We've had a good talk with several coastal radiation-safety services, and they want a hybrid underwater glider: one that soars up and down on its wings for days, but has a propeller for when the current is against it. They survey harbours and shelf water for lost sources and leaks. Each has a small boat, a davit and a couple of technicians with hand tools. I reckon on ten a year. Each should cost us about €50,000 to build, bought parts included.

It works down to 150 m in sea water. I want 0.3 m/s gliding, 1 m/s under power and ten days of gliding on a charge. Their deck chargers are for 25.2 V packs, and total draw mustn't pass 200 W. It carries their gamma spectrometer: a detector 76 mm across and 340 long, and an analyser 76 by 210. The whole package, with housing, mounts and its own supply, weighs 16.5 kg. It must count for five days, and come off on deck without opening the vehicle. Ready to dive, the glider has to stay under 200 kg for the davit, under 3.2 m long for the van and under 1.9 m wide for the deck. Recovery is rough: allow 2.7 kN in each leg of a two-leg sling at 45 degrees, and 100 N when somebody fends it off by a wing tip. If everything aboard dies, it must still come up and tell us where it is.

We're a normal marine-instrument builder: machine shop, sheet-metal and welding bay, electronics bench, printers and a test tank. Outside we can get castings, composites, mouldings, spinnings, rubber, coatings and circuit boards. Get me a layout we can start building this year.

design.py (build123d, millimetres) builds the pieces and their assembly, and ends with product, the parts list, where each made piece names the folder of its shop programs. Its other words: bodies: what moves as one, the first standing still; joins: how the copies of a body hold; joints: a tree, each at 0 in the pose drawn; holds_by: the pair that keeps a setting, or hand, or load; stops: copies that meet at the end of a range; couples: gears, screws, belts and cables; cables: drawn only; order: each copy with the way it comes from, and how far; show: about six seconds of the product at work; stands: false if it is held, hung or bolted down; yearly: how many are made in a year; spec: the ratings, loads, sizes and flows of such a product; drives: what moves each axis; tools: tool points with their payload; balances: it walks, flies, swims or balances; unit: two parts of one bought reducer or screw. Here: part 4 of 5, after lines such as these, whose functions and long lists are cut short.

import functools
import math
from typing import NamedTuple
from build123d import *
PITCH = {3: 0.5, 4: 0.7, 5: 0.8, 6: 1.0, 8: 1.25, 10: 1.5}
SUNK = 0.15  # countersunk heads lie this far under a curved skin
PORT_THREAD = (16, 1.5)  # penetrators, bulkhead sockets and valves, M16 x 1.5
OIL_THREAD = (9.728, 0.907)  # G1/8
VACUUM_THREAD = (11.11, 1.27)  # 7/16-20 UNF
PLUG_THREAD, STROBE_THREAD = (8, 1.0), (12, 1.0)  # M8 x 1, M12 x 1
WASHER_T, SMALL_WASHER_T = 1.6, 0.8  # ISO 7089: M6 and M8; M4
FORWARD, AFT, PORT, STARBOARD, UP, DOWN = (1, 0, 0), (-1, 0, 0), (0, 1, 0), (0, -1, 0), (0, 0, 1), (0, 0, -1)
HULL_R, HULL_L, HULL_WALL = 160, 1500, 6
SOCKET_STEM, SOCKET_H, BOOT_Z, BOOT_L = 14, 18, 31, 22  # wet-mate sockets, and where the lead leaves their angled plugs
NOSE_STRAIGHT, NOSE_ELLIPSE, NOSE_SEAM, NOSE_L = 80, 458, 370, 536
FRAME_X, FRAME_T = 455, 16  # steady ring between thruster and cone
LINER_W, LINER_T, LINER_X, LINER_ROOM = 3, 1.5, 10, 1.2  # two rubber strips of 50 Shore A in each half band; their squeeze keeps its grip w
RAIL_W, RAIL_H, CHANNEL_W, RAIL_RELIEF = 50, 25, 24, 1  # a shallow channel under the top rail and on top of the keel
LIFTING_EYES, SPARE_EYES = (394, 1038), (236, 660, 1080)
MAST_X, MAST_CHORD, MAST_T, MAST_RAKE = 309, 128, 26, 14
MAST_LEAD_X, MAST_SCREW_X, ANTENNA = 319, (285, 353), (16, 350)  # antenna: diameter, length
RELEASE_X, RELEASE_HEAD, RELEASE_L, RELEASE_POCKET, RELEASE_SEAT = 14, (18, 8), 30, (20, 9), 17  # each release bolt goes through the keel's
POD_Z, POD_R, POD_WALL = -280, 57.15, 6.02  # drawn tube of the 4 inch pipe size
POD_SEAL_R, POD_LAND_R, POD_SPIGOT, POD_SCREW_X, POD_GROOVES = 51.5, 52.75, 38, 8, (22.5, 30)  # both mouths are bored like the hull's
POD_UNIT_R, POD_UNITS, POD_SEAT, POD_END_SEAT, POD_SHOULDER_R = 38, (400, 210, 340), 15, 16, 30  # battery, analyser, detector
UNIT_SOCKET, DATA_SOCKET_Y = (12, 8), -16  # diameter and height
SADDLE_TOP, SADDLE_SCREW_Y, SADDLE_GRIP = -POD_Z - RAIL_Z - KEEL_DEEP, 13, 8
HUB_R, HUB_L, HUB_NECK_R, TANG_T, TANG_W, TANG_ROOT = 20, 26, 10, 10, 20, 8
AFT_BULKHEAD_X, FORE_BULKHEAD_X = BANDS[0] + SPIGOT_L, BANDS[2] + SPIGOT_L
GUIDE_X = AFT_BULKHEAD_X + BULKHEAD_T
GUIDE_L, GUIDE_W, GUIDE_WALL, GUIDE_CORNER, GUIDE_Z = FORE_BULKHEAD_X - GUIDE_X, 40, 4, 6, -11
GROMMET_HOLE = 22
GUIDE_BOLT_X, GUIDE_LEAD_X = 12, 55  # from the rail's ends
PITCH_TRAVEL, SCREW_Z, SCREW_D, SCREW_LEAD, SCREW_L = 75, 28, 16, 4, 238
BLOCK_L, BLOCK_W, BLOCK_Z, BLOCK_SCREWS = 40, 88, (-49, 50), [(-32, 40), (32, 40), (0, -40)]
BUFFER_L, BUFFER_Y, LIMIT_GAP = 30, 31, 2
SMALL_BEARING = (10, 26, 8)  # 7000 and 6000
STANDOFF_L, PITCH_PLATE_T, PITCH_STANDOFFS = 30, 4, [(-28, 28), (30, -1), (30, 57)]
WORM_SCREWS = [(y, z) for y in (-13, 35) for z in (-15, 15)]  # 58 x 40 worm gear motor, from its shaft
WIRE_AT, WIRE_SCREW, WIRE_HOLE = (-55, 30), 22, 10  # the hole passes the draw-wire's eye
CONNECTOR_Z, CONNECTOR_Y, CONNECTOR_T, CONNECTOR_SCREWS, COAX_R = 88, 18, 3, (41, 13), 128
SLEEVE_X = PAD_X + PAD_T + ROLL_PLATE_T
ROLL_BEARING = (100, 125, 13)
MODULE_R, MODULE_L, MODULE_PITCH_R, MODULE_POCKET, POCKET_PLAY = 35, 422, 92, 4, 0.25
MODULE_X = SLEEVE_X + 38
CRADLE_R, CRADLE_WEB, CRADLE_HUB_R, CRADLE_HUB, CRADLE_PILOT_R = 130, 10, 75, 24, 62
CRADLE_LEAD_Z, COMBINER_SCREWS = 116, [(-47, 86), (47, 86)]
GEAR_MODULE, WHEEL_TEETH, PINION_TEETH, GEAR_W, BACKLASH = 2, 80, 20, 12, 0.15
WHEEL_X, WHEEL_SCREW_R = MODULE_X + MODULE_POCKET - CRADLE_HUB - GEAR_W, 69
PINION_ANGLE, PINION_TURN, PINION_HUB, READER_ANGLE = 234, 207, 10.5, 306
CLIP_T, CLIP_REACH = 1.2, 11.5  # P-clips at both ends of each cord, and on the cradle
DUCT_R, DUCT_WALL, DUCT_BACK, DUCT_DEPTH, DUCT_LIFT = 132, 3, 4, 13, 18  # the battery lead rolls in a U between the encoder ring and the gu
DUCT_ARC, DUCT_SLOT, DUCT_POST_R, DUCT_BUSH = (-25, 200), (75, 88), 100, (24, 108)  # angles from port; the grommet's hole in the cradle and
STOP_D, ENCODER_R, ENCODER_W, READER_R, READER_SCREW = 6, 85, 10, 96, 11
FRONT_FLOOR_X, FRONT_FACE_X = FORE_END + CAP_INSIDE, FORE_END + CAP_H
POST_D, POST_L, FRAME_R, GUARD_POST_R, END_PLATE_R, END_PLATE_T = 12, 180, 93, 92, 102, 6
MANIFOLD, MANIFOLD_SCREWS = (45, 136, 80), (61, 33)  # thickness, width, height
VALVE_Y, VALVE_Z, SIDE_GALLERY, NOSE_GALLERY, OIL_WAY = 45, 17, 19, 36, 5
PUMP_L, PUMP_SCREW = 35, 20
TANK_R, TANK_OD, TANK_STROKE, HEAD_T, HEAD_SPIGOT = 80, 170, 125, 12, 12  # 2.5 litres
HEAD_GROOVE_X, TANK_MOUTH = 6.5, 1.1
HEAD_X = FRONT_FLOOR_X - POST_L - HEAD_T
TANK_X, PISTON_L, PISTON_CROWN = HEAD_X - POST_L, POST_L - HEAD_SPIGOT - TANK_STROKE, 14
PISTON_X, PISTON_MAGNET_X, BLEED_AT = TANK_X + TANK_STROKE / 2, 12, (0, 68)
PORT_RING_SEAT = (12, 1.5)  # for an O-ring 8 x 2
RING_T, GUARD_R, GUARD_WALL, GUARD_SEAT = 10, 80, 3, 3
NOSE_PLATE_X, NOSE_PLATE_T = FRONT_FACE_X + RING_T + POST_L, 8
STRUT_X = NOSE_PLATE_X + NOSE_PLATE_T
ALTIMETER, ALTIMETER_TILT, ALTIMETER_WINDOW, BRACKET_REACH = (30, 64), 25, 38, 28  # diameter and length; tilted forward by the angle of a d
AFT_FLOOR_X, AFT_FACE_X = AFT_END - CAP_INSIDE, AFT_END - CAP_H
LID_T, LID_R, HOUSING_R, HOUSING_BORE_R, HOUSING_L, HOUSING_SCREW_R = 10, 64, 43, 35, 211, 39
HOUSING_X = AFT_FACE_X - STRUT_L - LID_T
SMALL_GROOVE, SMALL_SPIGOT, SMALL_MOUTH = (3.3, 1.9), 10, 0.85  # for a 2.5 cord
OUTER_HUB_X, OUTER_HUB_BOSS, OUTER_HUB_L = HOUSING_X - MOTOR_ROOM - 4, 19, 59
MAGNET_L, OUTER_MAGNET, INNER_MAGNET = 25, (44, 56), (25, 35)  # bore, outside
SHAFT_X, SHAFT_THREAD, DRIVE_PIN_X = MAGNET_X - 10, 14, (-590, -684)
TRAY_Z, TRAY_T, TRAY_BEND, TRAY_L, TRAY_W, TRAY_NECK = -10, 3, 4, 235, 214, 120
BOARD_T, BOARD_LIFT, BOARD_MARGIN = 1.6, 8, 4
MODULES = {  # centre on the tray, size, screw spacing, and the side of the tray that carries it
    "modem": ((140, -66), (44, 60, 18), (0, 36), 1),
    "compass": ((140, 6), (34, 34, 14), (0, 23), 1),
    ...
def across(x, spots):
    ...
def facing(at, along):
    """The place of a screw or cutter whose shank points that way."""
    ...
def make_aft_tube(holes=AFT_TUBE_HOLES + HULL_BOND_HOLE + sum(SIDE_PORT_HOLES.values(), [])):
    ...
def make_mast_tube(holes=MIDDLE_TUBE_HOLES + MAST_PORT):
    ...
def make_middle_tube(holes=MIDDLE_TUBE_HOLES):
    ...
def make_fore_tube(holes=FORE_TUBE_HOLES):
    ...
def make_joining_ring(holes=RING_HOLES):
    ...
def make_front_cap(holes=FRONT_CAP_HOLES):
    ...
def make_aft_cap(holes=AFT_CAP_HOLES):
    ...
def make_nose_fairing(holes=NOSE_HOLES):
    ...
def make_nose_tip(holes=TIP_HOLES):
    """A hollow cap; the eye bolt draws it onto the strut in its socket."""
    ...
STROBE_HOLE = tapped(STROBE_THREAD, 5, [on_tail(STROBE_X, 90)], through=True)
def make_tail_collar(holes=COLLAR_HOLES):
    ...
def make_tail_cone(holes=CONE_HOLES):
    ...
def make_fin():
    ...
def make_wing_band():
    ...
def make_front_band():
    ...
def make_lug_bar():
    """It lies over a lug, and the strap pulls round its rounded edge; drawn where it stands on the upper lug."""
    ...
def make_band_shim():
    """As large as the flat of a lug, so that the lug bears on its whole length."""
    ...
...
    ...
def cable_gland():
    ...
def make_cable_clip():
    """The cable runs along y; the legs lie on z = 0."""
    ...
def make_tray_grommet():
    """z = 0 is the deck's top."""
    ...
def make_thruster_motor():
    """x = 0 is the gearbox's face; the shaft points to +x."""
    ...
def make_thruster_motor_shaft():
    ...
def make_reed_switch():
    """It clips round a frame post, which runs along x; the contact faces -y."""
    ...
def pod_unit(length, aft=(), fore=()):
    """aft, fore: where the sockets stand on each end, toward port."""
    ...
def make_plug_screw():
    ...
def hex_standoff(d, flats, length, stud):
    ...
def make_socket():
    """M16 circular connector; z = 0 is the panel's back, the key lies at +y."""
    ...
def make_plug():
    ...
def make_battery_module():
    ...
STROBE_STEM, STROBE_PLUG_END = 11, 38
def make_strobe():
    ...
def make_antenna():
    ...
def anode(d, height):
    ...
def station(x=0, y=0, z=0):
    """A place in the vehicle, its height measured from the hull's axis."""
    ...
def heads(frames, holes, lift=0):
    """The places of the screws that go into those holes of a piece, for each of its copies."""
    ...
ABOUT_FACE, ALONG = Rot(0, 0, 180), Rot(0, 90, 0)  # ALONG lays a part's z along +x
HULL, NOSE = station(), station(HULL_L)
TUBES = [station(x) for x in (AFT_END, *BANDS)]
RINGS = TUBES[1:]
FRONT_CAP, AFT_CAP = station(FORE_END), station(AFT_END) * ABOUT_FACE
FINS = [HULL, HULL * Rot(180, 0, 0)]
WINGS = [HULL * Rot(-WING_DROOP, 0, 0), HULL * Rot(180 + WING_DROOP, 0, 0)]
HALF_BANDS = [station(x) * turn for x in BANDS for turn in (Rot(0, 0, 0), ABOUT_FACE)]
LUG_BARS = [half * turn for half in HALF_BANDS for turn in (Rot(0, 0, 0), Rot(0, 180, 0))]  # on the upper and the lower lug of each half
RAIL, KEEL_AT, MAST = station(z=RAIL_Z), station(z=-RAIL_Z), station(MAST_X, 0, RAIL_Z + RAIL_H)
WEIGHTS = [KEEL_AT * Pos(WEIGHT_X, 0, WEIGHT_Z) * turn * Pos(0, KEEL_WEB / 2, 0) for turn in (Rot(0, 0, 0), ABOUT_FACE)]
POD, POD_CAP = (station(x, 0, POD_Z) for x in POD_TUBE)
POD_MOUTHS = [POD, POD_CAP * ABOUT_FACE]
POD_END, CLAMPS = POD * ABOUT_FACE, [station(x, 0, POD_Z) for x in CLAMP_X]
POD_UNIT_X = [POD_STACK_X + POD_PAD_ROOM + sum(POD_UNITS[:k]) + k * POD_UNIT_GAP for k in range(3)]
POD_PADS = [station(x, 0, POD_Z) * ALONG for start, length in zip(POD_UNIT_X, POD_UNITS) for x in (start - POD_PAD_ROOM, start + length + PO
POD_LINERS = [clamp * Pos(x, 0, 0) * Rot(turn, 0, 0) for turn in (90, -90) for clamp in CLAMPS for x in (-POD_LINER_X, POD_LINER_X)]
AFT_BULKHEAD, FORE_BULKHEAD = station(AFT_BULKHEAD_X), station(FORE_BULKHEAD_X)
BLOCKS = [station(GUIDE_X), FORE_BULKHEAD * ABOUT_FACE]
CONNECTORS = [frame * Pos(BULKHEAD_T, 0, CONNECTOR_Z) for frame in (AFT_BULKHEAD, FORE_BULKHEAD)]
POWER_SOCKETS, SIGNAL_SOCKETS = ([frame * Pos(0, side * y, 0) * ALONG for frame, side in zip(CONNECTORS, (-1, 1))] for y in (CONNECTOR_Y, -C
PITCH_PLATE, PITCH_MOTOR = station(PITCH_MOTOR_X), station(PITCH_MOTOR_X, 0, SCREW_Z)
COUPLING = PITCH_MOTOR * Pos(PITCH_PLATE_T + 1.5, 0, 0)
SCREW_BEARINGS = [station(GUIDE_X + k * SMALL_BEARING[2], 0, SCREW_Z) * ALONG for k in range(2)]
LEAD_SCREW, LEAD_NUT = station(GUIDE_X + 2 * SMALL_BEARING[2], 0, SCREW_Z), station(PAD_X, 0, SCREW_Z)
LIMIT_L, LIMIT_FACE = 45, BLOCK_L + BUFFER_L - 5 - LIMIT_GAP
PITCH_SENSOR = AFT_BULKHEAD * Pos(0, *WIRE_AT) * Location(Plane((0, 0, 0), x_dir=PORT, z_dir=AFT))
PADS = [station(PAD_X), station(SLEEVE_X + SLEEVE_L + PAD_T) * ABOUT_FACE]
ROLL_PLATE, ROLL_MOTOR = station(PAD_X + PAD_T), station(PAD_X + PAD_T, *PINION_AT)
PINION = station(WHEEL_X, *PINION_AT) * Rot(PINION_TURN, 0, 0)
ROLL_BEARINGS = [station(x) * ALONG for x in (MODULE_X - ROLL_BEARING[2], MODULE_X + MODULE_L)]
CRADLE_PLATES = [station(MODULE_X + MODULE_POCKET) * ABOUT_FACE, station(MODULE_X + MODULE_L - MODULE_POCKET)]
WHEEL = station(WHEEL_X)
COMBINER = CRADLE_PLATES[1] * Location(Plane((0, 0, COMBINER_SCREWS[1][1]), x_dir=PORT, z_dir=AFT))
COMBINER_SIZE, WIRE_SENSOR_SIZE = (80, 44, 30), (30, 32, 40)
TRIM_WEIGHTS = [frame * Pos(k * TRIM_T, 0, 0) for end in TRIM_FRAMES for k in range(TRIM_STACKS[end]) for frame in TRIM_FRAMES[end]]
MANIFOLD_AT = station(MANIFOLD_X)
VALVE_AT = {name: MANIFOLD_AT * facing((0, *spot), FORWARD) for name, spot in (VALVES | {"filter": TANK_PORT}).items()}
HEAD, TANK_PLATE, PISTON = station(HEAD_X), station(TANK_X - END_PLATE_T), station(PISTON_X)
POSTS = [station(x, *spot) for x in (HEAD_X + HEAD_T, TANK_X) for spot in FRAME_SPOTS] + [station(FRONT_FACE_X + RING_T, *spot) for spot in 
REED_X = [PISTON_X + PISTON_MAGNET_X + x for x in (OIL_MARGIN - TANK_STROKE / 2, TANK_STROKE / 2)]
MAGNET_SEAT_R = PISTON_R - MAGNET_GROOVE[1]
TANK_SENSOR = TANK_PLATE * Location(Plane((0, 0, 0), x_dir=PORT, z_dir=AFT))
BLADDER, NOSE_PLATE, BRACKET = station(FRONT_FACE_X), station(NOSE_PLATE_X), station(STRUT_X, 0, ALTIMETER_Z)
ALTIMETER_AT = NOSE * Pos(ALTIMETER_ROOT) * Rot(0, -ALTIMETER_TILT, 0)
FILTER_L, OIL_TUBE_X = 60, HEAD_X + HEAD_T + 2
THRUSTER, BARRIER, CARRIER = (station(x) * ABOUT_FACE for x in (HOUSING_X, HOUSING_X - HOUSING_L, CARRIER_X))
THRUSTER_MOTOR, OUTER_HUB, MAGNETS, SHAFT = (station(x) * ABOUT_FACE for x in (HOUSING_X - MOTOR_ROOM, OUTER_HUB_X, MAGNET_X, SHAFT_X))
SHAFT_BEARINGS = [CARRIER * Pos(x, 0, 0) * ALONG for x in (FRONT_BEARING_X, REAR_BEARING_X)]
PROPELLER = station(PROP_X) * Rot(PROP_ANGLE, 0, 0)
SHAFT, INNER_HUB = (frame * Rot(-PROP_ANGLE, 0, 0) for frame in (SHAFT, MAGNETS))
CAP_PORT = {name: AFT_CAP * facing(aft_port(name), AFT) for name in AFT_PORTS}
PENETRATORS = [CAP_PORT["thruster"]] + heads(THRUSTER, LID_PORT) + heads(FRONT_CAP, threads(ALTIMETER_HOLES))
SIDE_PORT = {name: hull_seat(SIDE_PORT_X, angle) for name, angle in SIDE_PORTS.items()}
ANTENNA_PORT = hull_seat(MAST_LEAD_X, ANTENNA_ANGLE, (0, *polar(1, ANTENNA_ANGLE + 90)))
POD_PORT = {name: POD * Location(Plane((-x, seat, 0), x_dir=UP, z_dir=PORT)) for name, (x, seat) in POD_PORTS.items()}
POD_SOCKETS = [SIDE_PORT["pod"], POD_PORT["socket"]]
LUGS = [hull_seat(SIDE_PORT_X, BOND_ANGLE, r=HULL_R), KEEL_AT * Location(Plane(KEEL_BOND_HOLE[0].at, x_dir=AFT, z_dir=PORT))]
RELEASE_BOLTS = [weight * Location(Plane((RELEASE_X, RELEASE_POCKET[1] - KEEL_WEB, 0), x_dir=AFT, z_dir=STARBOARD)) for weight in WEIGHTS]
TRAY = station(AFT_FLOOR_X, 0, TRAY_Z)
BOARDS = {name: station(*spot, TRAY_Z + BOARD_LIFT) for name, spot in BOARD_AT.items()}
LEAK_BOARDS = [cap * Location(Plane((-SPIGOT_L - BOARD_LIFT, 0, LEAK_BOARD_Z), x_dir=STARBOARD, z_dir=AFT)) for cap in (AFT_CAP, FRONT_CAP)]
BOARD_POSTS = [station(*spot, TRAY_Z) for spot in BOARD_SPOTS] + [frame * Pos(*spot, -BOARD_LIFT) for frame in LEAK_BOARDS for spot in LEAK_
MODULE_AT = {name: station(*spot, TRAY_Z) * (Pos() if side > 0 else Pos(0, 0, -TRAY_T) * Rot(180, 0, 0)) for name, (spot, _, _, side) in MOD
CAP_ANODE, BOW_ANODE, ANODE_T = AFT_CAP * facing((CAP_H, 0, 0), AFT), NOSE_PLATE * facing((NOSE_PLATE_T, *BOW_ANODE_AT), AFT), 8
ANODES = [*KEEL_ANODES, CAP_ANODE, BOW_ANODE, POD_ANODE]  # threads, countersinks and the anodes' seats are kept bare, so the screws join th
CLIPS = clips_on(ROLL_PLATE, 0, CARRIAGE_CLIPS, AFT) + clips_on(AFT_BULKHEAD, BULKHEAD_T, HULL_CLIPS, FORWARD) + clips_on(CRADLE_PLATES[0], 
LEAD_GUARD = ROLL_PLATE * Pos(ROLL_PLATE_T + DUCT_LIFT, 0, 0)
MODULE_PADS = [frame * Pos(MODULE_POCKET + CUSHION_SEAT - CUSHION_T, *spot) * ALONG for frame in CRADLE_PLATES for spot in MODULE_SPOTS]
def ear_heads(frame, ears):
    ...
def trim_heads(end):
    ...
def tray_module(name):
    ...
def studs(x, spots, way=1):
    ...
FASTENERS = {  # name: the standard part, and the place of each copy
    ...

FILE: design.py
    "Pod screw": ("ISO10642 M4x12", heads(POD_MOUTHS, POD_MOUTH_HOLES, -SUNK)),

    "Pod O-ring": ("ORING 95x3.5", [cap * Pos(-x, 0, 0) * ALONG for cap in (POD_END, POD_CAP) for x in POD_GROOVES]),
    "Bulkhead screw": ("ISO4762 M5x16", heads([AFT_BULKHEAD, FORE_BULKHEAD], BULKHEAD_SCREW_HOLES)),
    "Block screw": ("ISO4762 M6x20", heads(AFT_BULKHEAD, AFT_BLOCK_HOLES) + heads(FORE_BULKHEAD, FORE_BLOCK_HOLES)),
    "Cross bolt": ("ISO4762 M6x75", heads(BLOCKS, CROSS_BOLT_HOLE)),
    "Connector plate screw": ("ISO4762 M4x10", heads(CONNECTORS, CONNECTOR_SCREW_HOLES)),
    "Limit switch nut": ("ISO4035 M8x1", [block * Pos(BLOCK_L, *LIMIT_AT) * ALONG for block in BLOCKS]),
    "Bearing nut": ("ISO4035 M10x0.75", [station(GUIDE_X, 0, SCREW_Z) * Rot(0, -90, 0)]),
    "Coupling set screw": ("ISO4026 M4x6", [COUPLING * facing((x, 9, 0), STARBOARD) for x in COUPLING_SET]),
    "Pitch motor screw": ("ISO4762 M4x8", heads(PITCH_PLATE, PITCH_MOTOR_HOLES)),
    "Pitch plate screw": ("ISO4762 M5x12", heads(PITCH_PLATE, PITCH_PLATE_HOLES)),
    "Sensor screw": ("ISO4762 M4x8", ear_heads(PITCH_SENSOR, (0, WIRE_SCREW)) + ear_heads(TANK_SENSOR, (0, WIRE_SCREW))),
    "Trim screw": ("ISO4762 M8x20", trim_heads("fore")),
    "Nose trim screw": ("ISO4762 M8x100", trim_heads("nose")),
    "Aft pad screw": ("ISO4762 M5x40", heads(PADS[0], PAD_SCREW_HOLES)),
    "Fore pad screw": ("ISO4762 M5x35", heads(PADS[1], PAD_SCREW_HOLES)),
    "Lead nut screw": ("ISO4762 M5x25", heads(LEAD_NUT, NUT_HOLES)),
    "Roll motor screw": ("ISO4762 M4x10", heads(ROLL_PLATE, ROLL_MOTOR_HOLES)),
    "Reader screw": ("ISO4762 M4x12", heads(ROLL_PLATE, READER_HOLES)),
    "Pitch wire anchor": ("ISO7380 M4x6", heads(ROLL_PLATE, WIRE_ANCHOR)),
    "Clip screw": ("ISO7380 M4x8", [at * Pos(CLIP_REACH, 0, 2 * CLIP_T) for at in CLIPS]),
    "Lead guard screw": ("ISO10642 M4x10", heads(LEAD_GUARD, DUCT_SCREW_HOLES, -SUNK)),
    "Stop pin": ("ISO8740 6x10", [ROLL_PLATE * Pos(1, *spot) * ALONG for spot in STOP_SPOTS]),
    "Wheel pin": ("ISO8740 6x16", [WHEEL * Pos(GEAR_W - 1, 0, WHEEL_SCREW_R) * Rot(0, -90, 0)]),
    "Wheel screw": ("ISO4762 M4x16", heads(WHEEL, WHEEL_SCREW_HOLES)),
    "Rod screw": ("ISO10642 M6x20", heads(CRADLE_PLATES, ROD_SCREW_HOLES, -SUNK)),
    "Combiner screw": ("ISO4762 M4x10", ear_heads(COMBINER, (COMBINER_SCREWS[1][0], 0))),
    "Pinion set screw": ("ISO4026 M4x6", heads(PINION, PINION_SET_HOLE, -1)),
    "Manifold O-ring": ("ORING 8x2", [station(FRONT_FLOOR_X - PORT_RING_SEAT[1] / 2, VALVE_Y) * ALONG] + [MANIFOLD_AT * Pos(PORT_RING_SEAT[1] / 2, *spot) * ALONG for spot in PUMP_PORTS]),
    "Manifold screw": ("ISO4762 M6x55", heads(MANIFOLD_AT, MANIFOLD_SCREW_HOLES)),
    "Pump screw": ("ISO4762 M4x45", heads(MANIFOLD_AT, PUMP_HOLES)),
    "Cap stud": ("ROD M6x20", studs(FRONT_FLOOR_X - 10, FRAME_SPOTS, -1) + studs(AFT_FACE_X - 10, STRUT_SPOTS, -1)),
    "Head stud": ("ROD M6x35", studs(HEAD_X + HEAD_T / 2 - 17.5, FRAME_SPOTS, -1)),
    "Guard stud": ("ROD M6x30", studs(FRONT_FACE_X + RING_T + 10, GUARD_SPOTS)),
    "Reservoir O-ring": ("ORING 150x3.5", [HEAD * Pos(-HEAD_GROOVE_X, 0, 0) * ALONG, PISTON * Pos(PISTON_GROOVE_X, 0, 0) * ALONG]),
    "Piston wire anchor": ("ISO7380 M4x8", heads(PISTON, PISTON_ANCHOR)),
    "End plate screw": ("ISO4762 M6x16", heads(TANK_PLATE, TANK_PLATE_SCREW_HOLES)),
    "Nose plate screw": ("ISO4762 M6x20", heads(NOSE_PLATE, NOSE_PLATE_SCREW_HOLES)),
    "Bladder ring screw": ("ISO4762 M6x20", heads(BLADDER, [h for k, h in enumerate(BLADDER_RING_HOLES) if k % 3])),
    "Nose strut screw": ("ISO4762 M10x25", heads(NOSE_PLATE, NOSE_STRUT_HOLE)),
    "Bracket screw": ("ISO4762 M5x10", heads(BRACKET, BRACKET_SCREW_HOLES)),
    "Altimeter nut": ("ISO4035 M16x1.5", [ALTIMETER_AT * Pos(0, 0, TRAY_T) * Rot(0, 0, 30)]),
    "Strut screw": ("ISO4762 M6x20", heads(THRUSTER, LID_STRUT_HOLES)),
    "Lid screw": ("ISO4762 M4x20", heads(THRUSTER, LID_SCREW_HOLES)),
    "Thruster O-ring": ("ORING 64x2.5", [THRUSTER * Pos(SMALL_SPIGOT / 2, 0, 0) * ALONG, BARRIER * Pos(-SMALL_SPIGOT / 2, 0, 0) * ALONG]),
    "Can O-ring": ("ORING 32x1.5", [MAGNETS * Pos(CAN_SEAL_X, 0, 0) * ALONG]),
    "Thruster motor screw": ("ISO4762 M4x12", heads(THRUSTER, MOTOR_SCREW_HOLES)),
    "Hub washer": ("ISO7093 M4", [OUTER_HUB * Pos(OUTER_HUB_BOSS, 0, 0) * ALONG]),
    "Hub screw": ("ISO4762 M4x8", [OUTER_HUB * Pos(OUTER_HUB_BOSS + 1, 0, 0) * ALONG]),
    "Carrier screw": ("ISO4762 M4x25", heads(CARRIER, CARRIER_SCREW_HOLES)),
    "Drive pin": ("ISO8740 3x14", [SHAFT * Pos(SHAFT_X - DRIVE_PIN_X[0], 0, -7)]),
    "Propeller pin": ("ISO8740 3x20", [SHAFT * Pos(SHAFT_X - DRIVE_PIN_X[1], 0, -HUB_NECK_R)]),
    "Blade pin": ("ISO8740 3x24", heads(PROPELLER, HUB_PIN_HOLES, 1 - HUB_L)),
    "Propeller washer": ("ISO7089 M8", [PROPELLER * Pos(-HUB_L / 2, 0, 0) * Rot(0, -90, 0)]),
    "Propeller nut": ("ISO7040 M8", [PROPELLER * Pos(-HUB_L / 2 - WASHER_T, 0, 0) * Rot(0, -90, 0)]),
    "Tray screw": ("ISO4762 M5x12", heads(TRAY, TRAY_SCREW_HOLES)),
    "Board screw": ("ISO4762 M3x6", [post * Pos(0, 0, BOARD_LIFT + BOARD_T) for post in BOARD_POSTS]),
    "Module screw": ("ISO4762 M3x6", [at for name in MODULES for at in ear_heads(MODULE_AT[name], MODULES[name][2])]),
}


def fitted(name):
    part, places = FASTENERS[name]
    return [at * standard(part) for at in places]


if __name__ == "__main__":
    ring, post_piece, band, liner, fin, wing, wing_rail = make_joining_ring(), make_frame_post(), make_wing_band(), make_band_liner(), make_fin(), make_wing(), make_wing_rail()
    block, pad, cradle_plate, rod, strut, blade, trim = make_rail_block(), make_slide_pad(), make_cradle_plate(), make_cradle_rod(), make_thruster_strut(), make_blade(), make_trim_weight()
    front_band, saddle, strap, spacer, connector_plate, leak_board = make_front_band(), make_pod_saddle(), make_pod_strap(), make_pod_spacer(), make_connector_plate(), make_leak_board()
    module_pad, small_rings, roll_rings = make_module_pad(), bearing_rings(*SMALL_BEARING), bearing_rings(*ROLL_BEARING)
    weight, weight_spring, pod_pad, pod_liner = make_drop_weight(), make_weight_spring(), make_pod_pad(), make_pod_liner()
    lug_bar, band_shim = make_lug_bar(), make_band_shim()
    wire_sensor, gland, module, socket, plug = eared_box(WIRE_SENSOR_SIZE, (0, WIRE_SCREW), 4), penetrator(), make_battery_module(), make_socket(), make_plug()
    assembly = Compound(children=[
        TUBES[0] * make_aft_tube(),  # Aft tube-1
        TUBES[1] * make_mast_tube(),  # Mast tube-1
        TUBES[2] * make_middle_tube(),  # Middle tube-1
        TUBES[3] * make_fore_tube(),  # Fore tube-1
        *[at * ring for at in RINGS],  # Joining ring
        FRONT_CAP * make_front_cap(),  # Front cap-1
        AFT_CAP * make_aft_cap(),  # Aft cap-1
        NOSE * make_nose_fairing(),  # Nose fairing-1
        NOSE * make_nose_tip(),  # Nose tip-1
        station(HULL_L + NOSE_L) * Rot(0, 90, 0) * eye_bolt(10, 17, 25, 45, 25),  # Nose eye-1
        HULL * make_tail_collar(),  # Tail collar-1
        HULL * make_tail_cone(),  # Tail cone-1
        station(-FRAME_X) * make_tail_frame(),  # Tail frame-1
        *[at * fin for at in FINS],  # Fin
        heads(HULL, STROBE_HOLE)[0] * make_strobe(),  # Strobe-1
        CAP_PORT["strobe"] * stack((22, 0, 6, "hex"), (8, 6, SOCKET_H), (16, -SOCKET_STEM, 0)),  # Strobe socket-1
        CAP_PORT["strobe"] * spun([(0, STROBE_PLUG_END), (5.25, STROBE_PLUG_END, 2), (5.25, 8), (4, 8), (4, SOCKET_H), (0, SOCKET_H)]),  # Strobe plug-1
        SIDE_PORT["enable"] * wet_socket(),  # Enable socket-1
        SIDE_PORT["enable"] * blind_plug(),  # Enable plug-1
        SIDE_PORT["deck"] * wet_socket(),  # Deck socket-1
        SIDE_PORT["deck"] * blind_plug(),  # Deck plug-1
        SIDE_PORT["release"] * wet_socket(),  # Release socket-1
        SIDE_PORT["release"] * angled_plug(),  # Release plug-1
        *[at * wet_socket() for at in POD_SOCKETS],  # Pod socket
        *[at * angled_plug() for at in POD_SOCKETS],  # Pod plug
        ANTENNA_PORT * wet_socket(),  # Antenna socket-1
        ANTENNA_PORT * angled_plug(),  # Antenna plug-1
        *[at * make_cable_lug() for at in LUGS],  # Bonding lug
        *[at * band for at in HALF_BANDS[:4]],  # Wing band
        *[at * front_band for at in HALF_BANDS[4:]],  # Front band
        *[at * Pos(x, 0, 0) * liner for at in HALF_BANDS for x in (-LINER_X, LINER_X)],  # Band liner
        *[at * band_shim for at in LUG_BARS[1::2]],  # Band shim
        *[at * lug_bar for at in LUG_BARS],  # Lug bar
        RAIL * make_top_rail(),  # Top rail-1
        *[RAIL * Pos(x, 0, RAIL_H) * eye_bolt(8, 20, 20, 36, 20) for x in LIFTING_EYES],  # Lifting eye
        MAST * make_mast(),  # Mast-1
        MAST * Pos(MAST_LEAD_X - MAST_X, 0, 0) * Rot(0, -MAST_RAKE, 0) * Pos(0, 0, 8) * make_antenna(),  # Antenna-1
        KEEL_AT * make_keel(),  # Keel-1
        *[at * weight for at in WEIGHTS],  # Drop weight
        *[at * facing(spot, STARBOARD) * weight_spring for at in WEIGHTS for spot in SPRING_SPOTS],  # Weight spring
        *[at * make_release_bolt() for at in RELEASE_BOLTS],  # Release bolt
        *[at * anode(30, ANODE_T) for at in ANODES],  # Anode
        *[at * wing_rail for at in WINGS],  # Wing rail
        *[at * wing for at in WINGS],  # Wing
        CLAMPS[0] * make_pod_tube(),  # Pod tube-1
        POD_MOUTHS[0] * make_aft_pod_mouth(),  # Aft pod mouth-1
        POD_MOUTHS[1] * make_fore_pod_mouth(),  # Fore pod mouth-1
        POD_CAP * make_pod_cap(),  # Pod cap-1
        POD_END * make_pod_end(),  # Pod end-1
        *[station(x - POD_UNIT_GAP / 2, 0, POD_Z) * spacer for x in POD_UNIT_X[1:]],  # Pod spacer
        *[at * pod_pad for at in POD_PADS],  # Pod pad
        station(POD_UNIT_X[0], 0, POD_Z) * ALONG * pod_unit(POD_UNITS[0], [0], [0]),  # Pod battery-1
        station(POD_UNIT_X[1], 0, POD_Z) * ALONG * pod_unit(POD_UNITS[1], [0, DATA_SOCKET_Y], [0]),  # Analyser-1
        station(POD_UNIT_X[2], 0, POD_Z) * ALONG * pod_unit(POD_UNITS[2], [0]),  # Detector-1
        *[at * saddle for at in CLAMPS],  # Pod saddle
        *[at * strap for at in CLAMPS],  # Pod strap
        *[at * pod_liner for at in POD_LINERS],  # Pod liner
        CLAMPS[1] * Pos(0, 0, SADDLE_TOP) * make_pod_hanger(),  # Pod hanger-1
        AFT_BULKHEAD * make_aft_bulkhead(),  # Aft bulkhead-1
        FORE_BULKHEAD * make_fore_bulkhead(),  # Fore bulkhead-1
        *[at * connector_plate for at in CONNECTORS],  # Connector plate
        *[at * socket for at in POWER_SOCKETS],  # Power socket
        *[at * socket for at in SIGNAL_SOCKETS],  # Signal socket
        *[at * stack((18, CONNECTOR_T, CONNECTOR_T + 2, "hex"), bore=16) for at in POWER_SOCKETS + SIGNAL_SOCKETS],  # Socket nut
        *[at * plug for at in POWER_SOCKETS],  # Power plug
        *[at * plug for at in SIGNAL_SOCKETS],  # Signal plug
        *[at * trim for at in TRIM_WEIGHTS],  # Trim weight
        *[at * block for at in BLOCKS],  # Rail block
        station(GUIDE_X, 0, GUIDE_Z) * make_guide_rail(),  # Guide rail-1
        station(FORE_BULKHEAD_X - GUIDE_LEAD_X, 0, GUIDE_Z + GUIDE_W / 2) * stack((26, 0, 2), (GROMMET_HOLE, -GUIDE_WALL, 0), (26, -GUIDE_WALL - 2, -GUIDE_WALL), bore=18),  # Grommet-1
        *[at * stack((20, 0, BUFFER_L), (6, -12, 0)) for at in heads(BLOCKS, BUFFER_HOLES)],  # Buffer
        *[at * Pos(LIMIT_FACE, *LIMIT_AT) * ALONG * stack((8, -LIMIT_L, 0)) for at in BLOCKS],  # Limit switch
        *[at * small_rings[0] for at in SCREW_BEARINGS],  # Screw bearing inner ring
        *[at * small_rings[1] for at in SCREW_BEARINGS],  # Screw bearing outer ring
        LEAD_SCREW * make_lead_screw(),  # Lead screw-1
        LEAD_NUT * make_lead_nut(),  # Lead nut-1
        COUPLING * make_coupling(),  # Coupling-1
        *[at * hex_standoff(5, 8, STANDOFF_L, 7) for at in heads(AFT_BULKHEAD, PITCH_STANDOFF_HOLES)],  # Motor standoff
        PITCH_PLATE * make_pitch_motor_plate(),  # Pitch motor plate-1
        PITCH_MOTOR * make_worm_motor(),  # Pitch motor-1
        PITCH_MOTOR * make_worm_shaft(),  # Pitch motor shaft-1
        *[at * wire_sensor for at in (PITCH_SENSOR, TANK_SENSOR)],  # Draw-wire sensor
        *[at * pad for at in PADS],  # Slide pad
        station(SLEEVE_X) * make_sleeve(),  # Sleeve-1
        ROLL_PLATE * make_roll_motor_plate(),  # Roll motor plate-1
        *[at * make_cable_clip() for at in CLIPS],  # Cable clip
        *[at * hex_standoff(4, 7, DUCT_LIFT, 6) for at in heads(ROLL_PLATE, DUCT_POST_HOLES)],  # Lead guard standoff
        LEAD_GUARD * make_lead_guard(),  # Lead guard-1
        ROLL_MOTOR * make_worm_motor(),  # Roll motor-1
        ROLL_MOTOR * Rot(PINION_TURN, 0, 0) * make_worm_shaft(),  # Roll motor shaft-1
        PINION * make_roll_pinion(),  # Roll pinion-1
        station(SLEEVE_X) * Rot(READER_ANGLE, 0, 0) * make_encoder_reader(),  # Encoder reader-1
        *[at * roll_rings[0] for at in ROLL_BEARINGS],  # Roll bearing inner ring
        *[at * roll_rings[1] for at in ROLL_BEARINGS],  # Roll bearing outer ring
        *[at * cradle_plate for at in CRADLE_PLATES],  # Cradle plate
        *[station(MODULE_X + MODULE_POCKET, *spot) * rod for spot in ROD_SPOTS],  # Cradle rod
        WHEEL * make_roll_wheel(),  # Roll wheel-1
        CRADLE_PLATES[0] * Pos(CRADLE_WEB, 0, 0) * ALONG * stack((2 * ENCODER_R, 0, ENCODER_W), bore=2 * CRADLE_HUB_R + 0.1),  # Encoder ring-1
        *[station(MODULE_X, *spot) * ALONG * module for spot in MODULE_SPOTS],  # Battery module
        *[at * module_pad for at in MODULE_PADS],  # Module pad
        heads(CRADLE_PLATES[1], GLAND_HOLE)[0] * cable_gland(),  # Cable gland-1
        heads(CRADLE_PLATES[0], BUSH_HOLE)[0] * stack((28, 0, 1.5), (DUCT_BUSH[0], -CRADLE_WEB, 0), (28, -CRADLE_WEB - 1.5, -CRADLE_WEB), bore=20),  # Cradle grommet-1
        COMBINER * eared_box(COMBINER_SIZE, (COMBINER_SCREWS[1][0], 0), 4),  # Battery combiner-1
        MANIFOLD_AT * make_manifold(),  # Manifold-1
        MANIFOLD_AT * make_pump_case(),  # Pump-1
        MANIFOLD_AT * ALONG * stack((8, -PUMP_L - PUMP_MOTOR_L + 0.5, -14)),  # Pump rotor-1
        VALVE_AT["check"] * cartridge(),  # Check valve-1
        VALVE_AT["relief"] * cartridge((14, 8, 30)),  # Relief valve-1
        VALVE_AT["return"] * cartridge((12, 8, 54), (28, 10, 48)),  # Return valve-1
        VALVE_AT["filter"] * (stack((OIL_THREAD[0], -7, 0), (17, 0, 8, "hex"), (22, 8, FILTER_L - 10), (12, FILTER_L - 10, FILTER_L), bore=4) - stack((6, FILTER_L - 17, FILTER_L))),  # Oil filter-1

        *[at * make_plug_screw() for at in heads(MANIFOLD_AT, GALLERIES) + [HEAD * facing((HEAD_T, *BLEED_AT), AFT)]],  # Gallery plug
        HEAD * facing((HEAD_T, *TANK_PORT), AFT) * (stack((OIL_THREAD[0], -6, 0), (13, 0, 5, "hex"), (11.8, 5, 19), bore=4.5) - stack((6, 2, 19))),  # Tube fitting-1
        station(OIL_TUBE_X, *TANK_PORT) * ALONG * stack((6, 0, POST_L - MANIFOLD[0] - FILTER_L + 15), bore=4),  # Oil tube-1
        *[at * post_piece for at in POSTS],  # Frame post
        HEAD * make_reservoir_head(),  # Reservoir head-1
        station(TANK_X) * make_reservoir_barrel(),  # Reservoir barrel-1
        PISTON * make_piston(),  # Piston-1
        PISTON * Pos(PISTON_MAGNET_X - MAGNET_STRIP[0] / 2, 0, 0) * ALONG * stack((2 * (MAGNET_SEAT_R + MAGNET_STRIP[1]), 0, MAGNET_STRIP[0]), bore=2 * MAGNET_SEAT_R + 0.1),  # Piston magnet-1
        TANK_PLATE * make_reservoir_plate(),  # Reservoir plate-1
        *[station(x) * Rot(45, 0, 0) * Pos(0, FRAME_R, 0) * make_reed_switch() for x in REED_X],  # Reed switch
        BLADDER * make_bladder(),  # Bladder-1
        BLADDER * make_bladder_ring(),  # Bladder ring-1
        station(NOSE_PLATE_X - GUARD_L) * make_bladder_guard(),  # Bladder guard-1
        NOSE_PLATE * make_nose_plate(),  # Nose plate-1
        station(STRUT_X) * make_nose_strut(),  # Nose strut-1
        BRACKET * make_altimeter_bracket(),  # Altimeter bracket-1
        ALTIMETER_AT * stack((ALTIMETER[0], -ALTIMETER[1], 0), (16, 0, 14)),  # Altimeter-1
        *[at * gland for at in PENETRATORS],  # Penetrator
        CAP_PORT["vacuum"] * stack((16, 0, 4), (VACUUM_THREAD[0], -11, 0), key=(4.76, 4, 4)),  # Vacuum plug-1
        CAP_PORT["depth"] * stack((22, 0, 12, "hex"), (16, -16, 0), (12, -34, -16)),  # Depth sensor-1
        *[at * vent_valve() for at in (CAP_PORT["vent"], POD_PORT["vent"])],  # Vent valve
        SIDE_PORT["probe"] * make_water_probe(),  # Water probe-1
        *[station(HOUSING_X + LID_T, *spot) * strut for spot in STRUT_SPOTS],  # Thruster strut
        THRUSTER * make_thruster_lid(),  # Thruster lid-1
        THRUSTER * make_thruster_housing(),  # Thruster housing-1
        THRUSTER_MOTOR * make_thruster_motor(),  # Thruster motor-1
        THRUSTER_MOTOR * make_thruster_motor_shaft(),  # Thruster motor shaft-1
        OUTER_HUB * make_outer_magnet_hub(),  # Outer magnet hub-1
        MAGNETS * ALONG * stack((OUTER_MAGNET[1], 0, MAGNET_L), bore=OUTER_MAGNET[0]),  # Outer magnet-1
        BARRIER * make_pressure_barrier(),  # Pressure barrier-1
        MAGNETS * ALONG * stack((INNER_MAGNET[1], 0, MAGNET_L), bore=INNER_MAGNET[0]),  # Inner magnet-1
        INNER_HUB * make_inner_magnet_hub(),  # Inner magnet hub-1
        MAGNETS * make_magnet_can(),  # Magnet can-1
        CARRIER * make_bearing_carrier(),  # Bearing carrier-1
        *[at * small_rings[0] for at in SHAFT_BEARINGS],  # Shaft bearing inner ring
        *[at * small_rings[1] for at in SHAFT_BEARINGS],  # Shaft bearing outer ring
        SHAFT * make_propeller_shaft(),  # Propeller shaft-1
        PROPELLER * make_propeller_hub(),  # Propeller hub-1
        *[PROPELLER * Rot(turn, 0, 0) * blade for turn in (0, 180)],  # Blade
        TRAY * make_tray(),  # Tray-1
        *[TRAY * Pos(*spot, 0) * make_tray_grommet() for spot in TRAY_WINDOWS],  # Tray grommet
        *[at * hex_standoff(3, 5.5, BOARD_LIFT, 6) for at in BOARD_POSTS],  # Board standoff
        BOARDS["power"] * make_power_board(),  # Power board-1
        BOARDS["controller"] * make_controller_board(),  # Controller board-1
        BOARDS["release"] * make_release_board(),  # Release board-1
        *[at * leak_board for at in LEAK_BOARDS],  # Leak board
        MODULE_AT["modem"] * tray_module("modem"),  # Modem-1
        MODULE_AT["compass"] * tray_module("compass"),  # Compass-1
        MODULE_AT["reserve"] * tray_module("reserve"),  # Reserve battery-1
        *[MODULE_AT[name] * tray_module(name) for name in ("pump driver", "thruster driver")],  # Motor driver
        *fitted("Hull screw"),  # Hull screw
        *fitted("Cap screw"),  # Cap screw
        *fitted("Hull O-ring"),  # Hull O-ring
        *fitted("Fairing screw"),  # Fairing screw
        *fitted("Tip screw"),  # Tip screw
        *fitted("Cone screw"),  # Cone screw
        *fitted("Frame screw"),  # Frame screw
        *fitted("Strobe nut"),  # Strobe nut
        *fitted("Penetrator nut"),  # Penetrator nut
        *fitted("Fin screw"),  # Fin screw
        *fitted("Band screw"),  # Band screw
        *fitted("Blanking screw"),  # Blanking screw
        *fitted("Mast screw"),  # Mast screw
        *fitted("Wing rail screw"),  # Wing rail screw
        *fitted("Wing bolt"),  # Wing bolt
        *fitted("Wing nut"),  # Wing nut
        *fitted("Weight dowel"),  # Weight dowel
        *fitted("Release washer"),  # Release washer
        *fitted("Release nut"),  # Release nut
        *fitted("Bonding screw"),  # Bonding screw
        *fitted("Anode screw"),  # Anode screw
        *fitted("Saddle washer"),  # Saddle washer
        *fitted("Saddle screw"),  # Saddle screw
        *fitted("Hanger screw"),  # Hanger screw
        *fitted("Strap washer"),  # Strap washer
        *fitted("Strap screw"),  # Strap screw
        *fitted("Strap nut"),  # Strap nut
        *fitted("Pod peg"),  # Pod peg
        *fitted("Pod screw"),  # Pod screw
        *fitted("Pod O-ring"),  # Pod O-ring
        *fitted("Bulkhead screw"),  # Bulkhead screw
        *fitted("Block screw"),  # Block screw
        *fitted("Cross bolt"),  # Cross bolt
        *fitted("Connector plate screw"),  # Connector plate screw
        *fitted("Limit switch nut"),  # Limit switch nut
        *fitted("Bearing nut"),  # Bearing nut
        *fitted("Coupling set screw"),  # Coupling set screw
        *fitted("Pitch motor screw"),  # Pitch motor screw
        *fitted("Pitch plate screw"),  # Pitch plate screw
        *fitted("Sensor screw"),  # Sensor screw
        *fitted("Trim screw"),  # Trim screw
        *fitted("Nose trim screw"),  # Nose trim screw
        *fitted("Aft pad screw"),  # Aft pad screw
        *fitted("Fore pad screw"),  # Fore pad screw
        *fitted("Lead nut screw"),  # Lead nut screw
        *fitted("Roll motor screw"),  # Roll motor screw
        *fitted("Reader screw"),  # Reader screw
        *fitted("Pitch wire anchor"),  # Pitch wire anchor
        *fitted("Clip screw"),  # Clip screw
        *fitted("Lead guard screw"),  # Lead guard screw
        *fitted("Stop pin"),  # Stop pin
        *fitted("Wheel pin"),  # Wheel pin
        *fitted("Wheel screw"),  # Wheel screw
        *fitted("Rod screw"),  # Rod screw
        *fitted("Combiner screw"),  # Combiner screw
        *fitted("Pinion set screw"),  # Pinion set screw
        *fitted("Manifold O-ring"),  # Manifold O-ring
        *fitted("Manifold screw"),  # Manifold screw
        *fitted("Pump screw"),  # Pump screw
        *fitted("Cap stud"),  # Cap stud
        *fitted("Head stud"),  # Head stud
        *fitted("Guard stud"),  # Guard stud
        *fitted("Reservoir O-ring"),  # Reservoir O-ring
        *fitted("Piston wire anchor"),  # Piston wire anchor
        *fitted("End plate screw"),  # End plate screw
        *fitted("Nose plate screw"),  # Nose plate screw
        *fitted("Bladder ring screw"),  # Bladder ring screw
        *fitted("Nose strut screw"),  # Nose strut screw
        *fitted("Bracket screw"),  # Bracket screw
        *fitted("Altimeter nut"),  # Altimeter nut
        *fitted("Strut screw"),  # Strut screw
        *fitted("Lid screw"),  # Lid screw
        *fitted("Thruster O-ring"),  # Thruster O-ring
        *fitted("Can O-ring"),  # Can O-ring
        *fitted("Thruster motor screw"),  # Thruster motor screw
        *fitted("Hub washer"),  # Hub washer
        *fitted("Hub screw"),  # Hub screw
        *fitted("Carrier screw"),  # Carrier screw
        *fitted("Drive pin"),  # Drive pin
        *fitted("Propeller pin"),  # Propeller pin
        *fitted("Blade pin"),  # Blade pin
        *fitted("Propeller washer"),  # Propeller washer
        *fitted("Propeller nut"),  # Propeller nut
        *fitted("Tray screw"),  # Tray screw
        *fitted("Board screw"),  # Board screw
        *fitted("Module screw"),  # Module screw
    ])


# ================================================================ the product
def copies(name, *numbers):
    """The names of those copies, or of all copies of a fastener."""
    return [f"{name}-{k}" for k in numbers or range(1, len(FASTENERS[name][1]) + 1)]


def span(first, last):
    return range(first, last + 1)


def put(way, travel, *names):
    """One step for each copy, or for each list of copies that go in together."""
    return [{"put": name if isinstance(name, list) else [name], "from": [round(v, 4) for v in way], "travel": travel} for name in names]


def drive_in(name, *numbers, way=1, travel=None):
    """Fasteners go in along their own axes, those that point the same way in one step."""
    part, places = FASTENERS[name]
    steps = {}
    for copy in copies(name, *numbers):
        axis = Plane(places[int(copy.rsplit("-", 1)[1]) - 1]).z_dir * way
        steps.setdefault(tuple(round(v, 4) + 0.0 for v in axis), []).append(copy)
    return [step for axis, names in steps.items() for step in put(axis, travel or round(standard(part).bounding_box().size.Z + 12), names)]


def group(name, steps, way, travel):
    return [{"group": name, "steps": steps}] + put(way, travel, "@" + name)


def first(name):
    return [{"put": [name]}]


def bearing(name, number):
    return [f"{name} inner ring-{number}", f"{name} outer ring-{number}"]


def made(material, finish, *names):
    return {name: {"folder": name.lower().replace(" ", "_"), "material": material, "finish": finish} for name in names}


def bought(name, material, finish, grams, *threads):
    return {"bought": name, "material": material, "finish": finish, "grams": grams, **({"threads": list(threads)} if threads else {})}


def male(size, start, end):
    return {"male": True, "d": size[0], "pitch": size[1], "from": [0, 0, start], "to": [0, 0, end]}


def female(size, start, end):
    return male(size, start, end) | {"male": False}


def sockets(d, depth, spots, along):
    return [{"male": False, "d": d, "pitch": PITCH[d], "from": list(at), "to": list(Vector(at) + Vector(along) * depth)} for at in spots]


ALLOY, STAINLESS, ACETAL = "aluminium 6061-T6", "stainless steel 316", "acetal (POM)"
ORANGE, BLACK, BLACK_PLASTIC = "#e8461a paint", "#1d1e20 paint", "#1d1e20 plastic"
M3, M4, M5, M6, M8, M10 = ((d, PITCH[d]) for d in (3, 4, 5, 6, 8, 10))
WORM_MOTOR = "self-locking DC worm gear motor, 24 V 15 W, {} rpm, {} N m, 8 mm D shaft"
LEAD_SCREW_SET = "lead screw Tr16x4 with bronze flange nut, ends machined"
THRUSTER_GEAR_MOTOR = "brushless motor 24 V 80 W with Hall sensors and 12:1 planetary gearbox, 42 mm, 375 rpm, 1.7 N m"  # the propeller takes 1.4 N m at that speed
GEAR_PUMP = "gear pump 0.25 cm3 with brushless motor 24 V 80 W and Hall sensors, 30 bar, manifold mounted"
POWER_PINS, SIGNAL_PINS = "8 pins, 60 V 5 A", "19 pins, 60 V 3 A"
SOCKET_THREADS, SLEEVE_THREAD = (male(PORT_THREAD, 0, -SOCKET_STEM), male((16, 1), 6, SOCKET_H)), female((16, 1), 8, SOCKET_H)
PIECES = {
    **made(ALLOY, ORANGE, "Aft tube", "Mast tube", "Middle tube", "Fore tube"),
    **made(ALLOY, BLACK, "Tail collar", "Top rail", "Keel", "Wing rail", "Lug bar"),
    **made(ALLOY, "aluminium", "Joining ring", "Front cap", "Aft cap", "Pod tube", "Aft bulkhead", "Fore bulkhead", "Rail block", "Guide rail", "Pitch motor plate", "Sleeve", "Roll motor plate", "Cradle plate", "Cradle rod"),
    **made(ALLOY, "aluminium", "Manifold", "Frame post", "Reservoir head", "Reservoir barrel", "Reservoir plate", "Bladder ring", "Nose plate", "Nose strut", "Thruster strut", "Thruster lid", "Thruster housing", "Bearing carrier"),
    **made("aluminium 5052-H32", BLACK, "Nose fairing", "Tail cone"),
    **made("aluminium 5052-H32", "aluminium", "Tray", "Altimeter bracket"),
    **made("ASA", BLACK_PLASTIC, "Fin", "Mast", "Blade"),
    **made("phenolic laminate", BLACK, "Wing"),
    **made("phenolic laminate", "brown plastic", "Connector plate"),
    **made(STAINLESS, BLACK, "Wing band", "Front band", "Drop weight"),
    **made(STAINLESS, "stainless steel", "Trim weight", "Propeller shaft", "Inner magnet hub"),
    **made("stainless steel 304", "stainless steel", "Weight spring"),
    **made("stainless steel 430", "stainless steel", "Outer magnet hub"),
    **made("steel C45", "blackened steel", "Roll pinion"),
    **made("titanium grade 2", "titanium", "Pressure barrier"),
    **made(ACETAL, BLACK_PLASTIC, "Nose tip", "Pod cap", "Pod saddle", "Pod strap", "Pod hanger", "Propeller hub", "Tail frame"),
    **made(ALLOY, "aluminium", "Pod end", "Aft pod mouth", "Fore pod mouth"),
    **made(ACETAL, "white plastic", "Pod spacer", "Slide pad", "Roll wheel", "Piston"),
    **made("PVC", "grey plastic", "Bladder guard"),
    **made("rubber NBR", "black rubber", "Bladder", "Band liner"),
    **made("FR4", "green plastic", "Power board", "Controller board", "Release board", "Leak board"),
    **made("foam", "black rubber", "Module pad"),
    **made("PETG", BLACK_PLASTIC, "Lead guard"),
    **made("foam", "black rubber", "Pod pad"),
    **made("rubber NBR", "black rubber", "Pod liner"),
    **made(STAINLESS, "stainless steel", "Magnet can"),
    **{name: {"bought": part, "material": STAINLESS, "finish": "stainless steel"} for name, (part, _) in FASTENERS.items()},
    **{name: {"bought": FASTENERS[name][0], "material": STAINLESS, "finish": "blackened steel"} for name in ("Fairing screw", "Blanking screw", "Wing rail screw", "Propeller nut", "Propeller washer", "Release nut", "Release washer")},
    **{name: {"bought": FASTENERS[name][0], "material": "rubber NBR"} for name in FASTENERS if name.endswith("O-ring")},
    **{name: bought(f"grooved pin {part.split()[1]}, full-length grooves, stainless, ISO 8740", STAINLESS, "stainless steel", round(0.008 * standard(part).volume, 1)) for name, (part, _) in FASTENERS.items() if part.startswith("ISO8740")},
    "Hub washer": bought("large washer ISO7093 M4, 12 x 1, stainless A4", STAINLESS, "stainless steel", 0.8),
    "Band shim": bought("peelable shim plate 26 x 18 x 2.5, hole 10.5, layers of 0.1, stainless", STAINLESS, "stainless steel", 7.4),
    "Nose eye": bought("eye bolt DIN580 M10, 230 kg, stainless A4", STAINLESS, "blackened steel", 95, male(M10, 0, -17)),
    "Lifting eye": bought("swivel eye bolt M8x20, 300 kg in any direction, stainless", STAINLESS, "stainless steel", 55, male(M8, 0, -20)),
    "Strobe": bought("underwater recovery strobe, 14.4 V 2 W, M12x1 stem, potted lead", "PC", "white plastic", 38, male(STROBE_THREAD, 0, -STROBE_STEM)),
    "Strobe socket": bought("miniature wet-mate bulkhead socket, 2 pins, 3 A, M16x1.5 with O-ring, 100 bar", STAINLESS, "stainless steel", 36, SOCKET_THREADS[0], male(PLUG_THREAD, 6, SOCKET_H)),
    "Strobe plug": bought("miniature wet-mate plug, 2 pins, 3 A, 10.5 across, moulded on its lead", ACETAL, "black plastic", 4, female(PLUG_THREAD, 8, SOCKET_H)),
    "Enable socket": bought("sealed magnetic switch, two reed contacts, normally open, 30 V 3 A, M16x1.5 with O-ring, 100 bar", STAINLESS, "stainless steel", 45, *SOCKET_THREADS),
    "Enable plug": bought("screw-on magnet key for the sealed switch", ACETAL, "red plastic", 12, SLEEVE_THREAD),
    "Deck socket": bought("wet-mate bulkhead socket, 4 pins, 10 A, M16x1.5 with O-ring, 100 bar", STAINLESS, "stainless steel", 45, *SOCKET_THREADS),
    "Deck plug": bought("wet-mate dummy plug, 4 pins, with locking sleeve", ACETAL, "black plastic", 9, SLEEVE_THREAD),
    "Release socket": bought("wet-mate bulkhead socket, 3 pins, 10 A, M16x1.5 with O-ring, 100 bar", STAINLESS, "stainless steel", 45, *SOCKET_THREADS),
    "Release plug": bought("angled wet-mate plug, 3 pins, 10 A, with locking sleeve, moulded on its two leads", ACETAL, "black plastic", 14, SLEEVE_THREAD),
    "Pod socket": bought("wet-mate bulkhead socket, 6 pins, 5 A, M16x1.5 with O-ring, 100 bar", STAINLESS, "stainless steel", 45, *SOCKET_THREADS),
    "Pod plug": bought("angled wet-mate plug, 6 pins, 5 A, with locking sleeve, moulded on its lead", ACETAL, "black plastic", 14, SLEEVE_THREAD),
    "Antenna socket": bought("underwater coaxial bulkhead socket, 50 ohm, M16x1.5 with O-ring, 100 bar", STAINLESS, "stainless steel", 45, *SOCKET_THREADS),
    "Antenna plug": bought("angled underwater coaxial plug, 50 ohm, with locking sleeve, moulded on its lead", ACETAL, "black plastic", 14, SLEEVE_THREAD),
    "Bonding lug": bought("ring terminal M4, 2.5 mm2, stainless", STAINLESS, "stainless steel", 1),
    "Vent valve": bought("housing overpressure valve M16x1.5 with O-ring, opens at 0.3 bar inside, tight to 100 bar outside", STAINLESS, "stainless steel", 50, SOCKET_THREADS[0]),
    "Antenna": bought("Iridium and GPS whip antenna, 16 x 350, potted, 20 bar", "PVC", "black plastic", 110),
    "Release bolt": bought("insulated burn-wire release bolt M8x30 with return electrode, parts under its head, 14.4 V 1 A, potted side lead", STAINLESS, "stainless steel", 20, male(M8, -12, -RELEASE_L)),
    "Anode": bought("zinc disc anode 30 x 8", "zinc", "zinc", 38),
    "Pod battery": bought("lithium-ion battery 14.4 V 500 Wh with protection, thermistor, 24 V 2 A charger and remote on input, 76 x 400", "PC-ABS", "blue plastic", 3200),
    "Analyser": bought("multichannel pulse analyser with logger and RS-485 port, 14.4 V 2 W, 76 x 210", "aluminium", "aluminium", 1100),
    "Detector": bought("NaI(Tl) scintillation detector 63 x 160 with photomultiplier, 76 x 340", "aluminium", "aluminium", 2900),
    "Power socket": bought(f"keyed circular panel socket M16, {POWER_PINS}", "zinc alloy", "nickel", 12, male((16, 1), 0, 11.5)),
    "Signal socket": bought(f"keyed circular panel socket M16, {SIGNAL_PINS}", "zinc alloy", "nickel", 12, male((16, 1), 0, 11.5)),
    "Socket nut": bought("panel nut M16x1, 18 across flats", "brass", "nickel", 1.4, female((16, 1), CONNECTOR_T, CONNECTOR_T + 2)),
    "Power plug": bought(f"keyed circular cable plug M16, {POWER_PINS}", "zinc alloy", "nickel", 24, female((16, 1), 5.5, 11.5)),
    "Signal plug": bought(f"keyed circular cable plug M16, {SIGNAL_PINS}", "zinc alloy", "nickel", 24, female((16, 1), 5.5, 11.5)),
    "Grommet": bought("open grommet, hole 22, wall 4, bore 18", "rubber", "black rubber", 2),
    "Tray grommet": bought("open oval grommet, slot 18 x 36, wall 3", "rubber", "black rubber", 2),
    "Cradle grommet": bought("open grommet, hole 24, wall 10, bore 20", "rubber", "black rubber", 3),
    "Cable gland": bought("cable gland M16 x 1.5, cable 4.5 to 10 mm, nylon", "PA6", "grey plastic", 6, male(PORT_THREAD, 0, -8)),
    "Cable clip": bought("nylon P-clip 6.5 mm, 10 wide, M4, black", "PA6", "black plastic", 0.7),
    "Buffer": bought("stop buffer 20 x 30, polyurethane rubber 95 Shore A, one stud M6x12", "rubber", "black rubber", 18, male(M6, 0, -12)),
    "Limit switch": bought("inductive limit switch M8x1 x 45, 10 to 30 V, 4 mm, normally closed", "brass", "nickel", 14, male(PLUG_THREAD, 0, -LIMIT_L)),
    "Screw bearing inner ring": bought("angular contact ball bearing 7000, 10 x 26 x 8", "bearing steel", "ground steel", 6),
    "Screw bearing outer ring": bought("angular contact ball bearing 7000, 10 x 26 x 8", "bearing steel", "ground steel", 13),
    "Lead screw": bought(LEAD_SCREW_SET, "stainless steel 304", "stainless steel", 320, {"male": True, "d": 10, "pitch": 0.75, "from": [-JOURNAL_L, 0, 0], "to": [1 - 2 * SMALL_BEARING[2], 0, 0]}),
    "Lead nut": bought(LEAD_SCREW_SET, "phosphor bronze", "bronze", 125),
    "Coupling": bought("slit beam coupling 20 x 25, bores 8 and 8, 2 N m", "aluminium", "aluminium", 16, *sockets(4, 6, [(x, 10, 0) for x in COUPLING_SET], STARBOARD)),
    "Motor standoff": bought("brass spacer bolt M5x30, 7 mm stud", "brass", "brass", 14, male(M5, 0, -7), female(M5, STANDOFF_L, STANDOFF_L - 10)),
    "Lead guard standoff": bought("brass spacer bolt M4x18, 6 mm stud", "brass", "brass", 6, male(M4, 0, -6), female(M4, DUCT_LIFT, DUCT_LIFT - 8)),
    "Pitch motor": bought(WORM_MOTOR.format(60, 1), "zinc alloy", "zinc alloy", 390, *sockets(4, 6, across(0, WORM_SCREWS), AFT)),
    "Pitch motor shaft": bought(WORM_MOTOR.format(60, 1), "steel", "steel", 19),
    "Roll motor": bought(WORM_MOTOR.format(10, 3.5), "zinc alloy", "zinc alloy", 390, *sockets(4, 6, across(0, WORM_SCREWS), AFT)),
    "Roll motor shaft": bought(WORM_MOTOR.format(10, 3.5), "steel", "steel", 19),
    "Draw-wire sensor": bought("draw-wire position sensor 300 mm with M4 eye, 10 k potentiometer", "PC", "black plastic", 45),
    "Encoder reader": bought("absolute magnetic ring encoder, reading head, 5 V, SSI", "aluminium", "black plastic", 35, *sockets(4, 8, [(0, READER_R, z) for z in (-READER_SCREW, READER_SCREW)], FORWARD)),
    "Encoder ring": bought("magnetic encoder ring 150 x 170 x 10", "steel", "blackened steel", 330),
    "Roll bearing inner ring": bought("thin section bearing 100 x 125 x 13, radial, 18.3 kN", "bearing steel", "ground steel", 127),
    "Roll bearing outer ring": bought("thin section bearing 100 x 125 x 13, radial, 18.3 kN", "bearing steel", "ground steel", 180),
    "Battery module": bought("lithium-ion battery module 25.2 V 600 Wh with protection and thermistor, 70 x 420", "PC-ABS", "blue plastic", 3200),
    "Battery combiner": bought("battery combiner, six inputs each switched for charge and discharge, fuse 10 A, 30 V", "aluminium", "black plastic", 140),
    "Pump": bought(GEAR_PUMP, "aluminium", "blackened steel", 930),
    "Pump rotor": bought(GEAR_PUMP, "steel", "steel", 37),
    "Check valve": bought("check valve cartridge M16x1.5, 0.3 bar", "steel", "zinc steel", 45, male(PORT_THREAD, 0, -12)),
    "Relief valve": bought("relief valve cartridge M16x1.5, set to 28 bar", "steel", "zinc steel", 70, male(PORT_THREAD, 0, -12)),
    "Return valve": bought("poppet solenoid valve cartridge M16x1.5 with 1 mm orifice, normally closed, 24 V 8 W", "steel", "blackened steel", 190, male(PORT_THREAD, 0, -12)),
    "Oil filter": bought("in-line oil filter 25 um, G1/8 to 6 mm tube, 40 bar", "aluminium", "aluminium", 45, male(OIL_THREAD, 0, -7)),
    "Gallery plug": bought("taper screw plug DIN906 M8x1, steel, hexagon socket 4", "mild steel S235", "blackened steel", 2.5, male(PLUG_THREAD, 0, -8)),
    "Tube fitting": bought("compression fitting G1/8, 6 mm tube, straight, 40 bar", "brass", "nickel", 14, male(OIL_THREAD, 0, -6)),
    "Oil tube": bought("polyamide tube 6 x 4", "PA6", "white plastic", 2),
    "Piston magnet": bought("flexible neodymium magnet strip 5 x 3 x 490", "rubber", "black rubber", 36),
    "Reed switch": bought("reed switch with tie-rod clip for 12 mm, 30 V 0.1 A", "PA6", "black plastic", 6),
    "Altimeter": bought("echo sounder altimeter 500 kHz, 50 m, 12 V 1 W, 30 x 64", ACETAL, "black plastic", 95, male(PORT_THREAD, 0, 14)),
    "Penetrator": bought("cable penetrator M16x1.5 with O-ring and gland for cable 4 to 7 mm, 100 bar", STAINLESS, "stainless steel", 55, male(PORT_THREAD, 0, -16)),
    "Vacuum plug": bought("vacuum port plug 7/16-20 UNF with O-ring", STAINLESS, "stainless steel", 14, male(VACUUM_THREAD, 0, -11)),
    "Depth sensor": bought("pressure sensor 30 bar, 5 V, M16x1.5 with O-ring", STAINLESS, "stainless steel", 70, male(PORT_THREAD, 0, -16)),
    "Water probe": bought("conductivity and temperature probe, 12 V 0.2 W, M16x1.5 with O-ring", "titanium", "titanium", 95, SOCKET_THREADS[0]),
    "Thruster motor": bought(THRUSTER_GEAR_MOTOR, "steel", "blackened steel", 790, *sockets(4, 8, across(0, MOTOR_SCREWS), AFT)),
    "Thruster motor shaft": bought(THRUSTER_GEAR_MOTOR, "steel", "steel", 40, *sockets(4, 10, [(3.5 + OUTER_HUB_BOSS, 0, 0)], AFT)),
    "Outer magnet": bought("neodymium ring magnet 56 x 44 x 25, 8 poles", "neodymium", "nickel", 177),
    "Inner magnet": bought("neodymium ring magnet 35 x 25 x 25, 8 poles, epoxy coated", "neodymium", "black paint", 88),
    "Shaft bearing inner ring": bought("full ceramic ball bearing 6000, 10 x 26 x 8", "zirconia", "white plastic", 5),
    "Shaft bearing outer ring": bought("full ceramic ball bearing 6000, 10 x 26 x 8", "zirconia", "white plastic", 10),
    "Board standoff": bought("brass spacer bolt M3x8, 6 mm stud", "brass", "brass", 1.8, male(M3, 0, -6), female(M3, BOARD_LIFT, BOARD_LIFT - 6)),
    "Modem": bought("Iridium short-burst modem and GPS tracker, reports by itself on its alarm input, 6 to 32 V 2 W", "aluminium", "aluminium", 60),
    "Compass": bought("tilt-compensated compass, 5 V 0.1 W", "aluminium", "black plastic", 20),
    "Reserve battery": bought("lithium-ion reserve battery 14.4 V 70 Wh with protection, thermistor and charging lead", "ABS", "blue plastic", 440),
    "Motor driver": bought("brushless motor driver 24 V 8 A with Hall inputs", "aluminium", "black plastic", 75),
}

BODIES = {
    "hull": ["Mast tube-1"],
    "lead screw": ["Lead screw-1", "Coupling-1", "Pitch motor shaft-1", "Bearing nut-1", *copies("Coupling set screw"), *copies("Screw bearing inner ring", 1, 2)],
    "carriage": [
        "Sleeve-1", "Lead nut-1", "Roll motor plate-1", "Roll motor-1", "Encoder reader-1", "Lead guard-1", *copies("Slide pad", 1, 2), *copies("Roll bearing inner ring", 1, 2),
        *copies("Cable clip", 1, 2), *copies("Clip screw", 1, 2), *copies("Lead guard standoff", 1, 2, 3),
        *(copy for name in ("Aft pad screw", "Fore pad screw", "Lead nut screw", "Roll motor screw", "Reader screw", "Pitch wire anchor", "Lead guard screw", "Stop pin") for copy in copies(name)),
    ],
    "cradle": [
        "Roll wheel-1", "Encoder ring-1", "Battery combiner-1", *copies("Cradle plate", 1, 2), *copies("Cradle rod", *span(1, 4)), *copies("Battery module", *span(1, 6)), *copies("Roll bearing outer ring", 1, 2),
        *copies("Module pad", *span(1, 12)), "Cable gland-1", "Cradle grommet-1", "Cable clip-5", "Clip screw-5", *(copy for name in ("Wheel pin", "Wheel screw", "Rod screw", "Combiner screw") for copy in copies(name)),
    ],
    "pinion": ["Roll pinion-1", "Roll motor shaft-1", "Pinion set screw-1"],
    "pump rotor": ["Pump rotor-1"],
    "piston": ["Piston-1", "Reservoir O-ring-2", "Piston magnet-1", "Piston wire anchor-1"],
    "propeller": [
        "Propeller shaft-1", "Propeller hub-1", "Inner magnet hub-1", "Inner magnet-1", "Magnet can-1", "Can O-ring-1", *copies("Blade", 1, 2), *copies("Shaft bearing inner ring", 1, 2),
        "Thruster motor shaft-1", "Outer magnet hub-1", "Outer magnet-1",
        *(copy for name in ("Drive pin", "Propeller pin", "Blade pin", "Propeller washer", "Propeller nut", "Hub washer", "Hub screw") for copy in copies(name)),
    ],
}

POD_UNIT_COPIES = ["Pod battery-1", "Analyser-1", "Detector-1"]
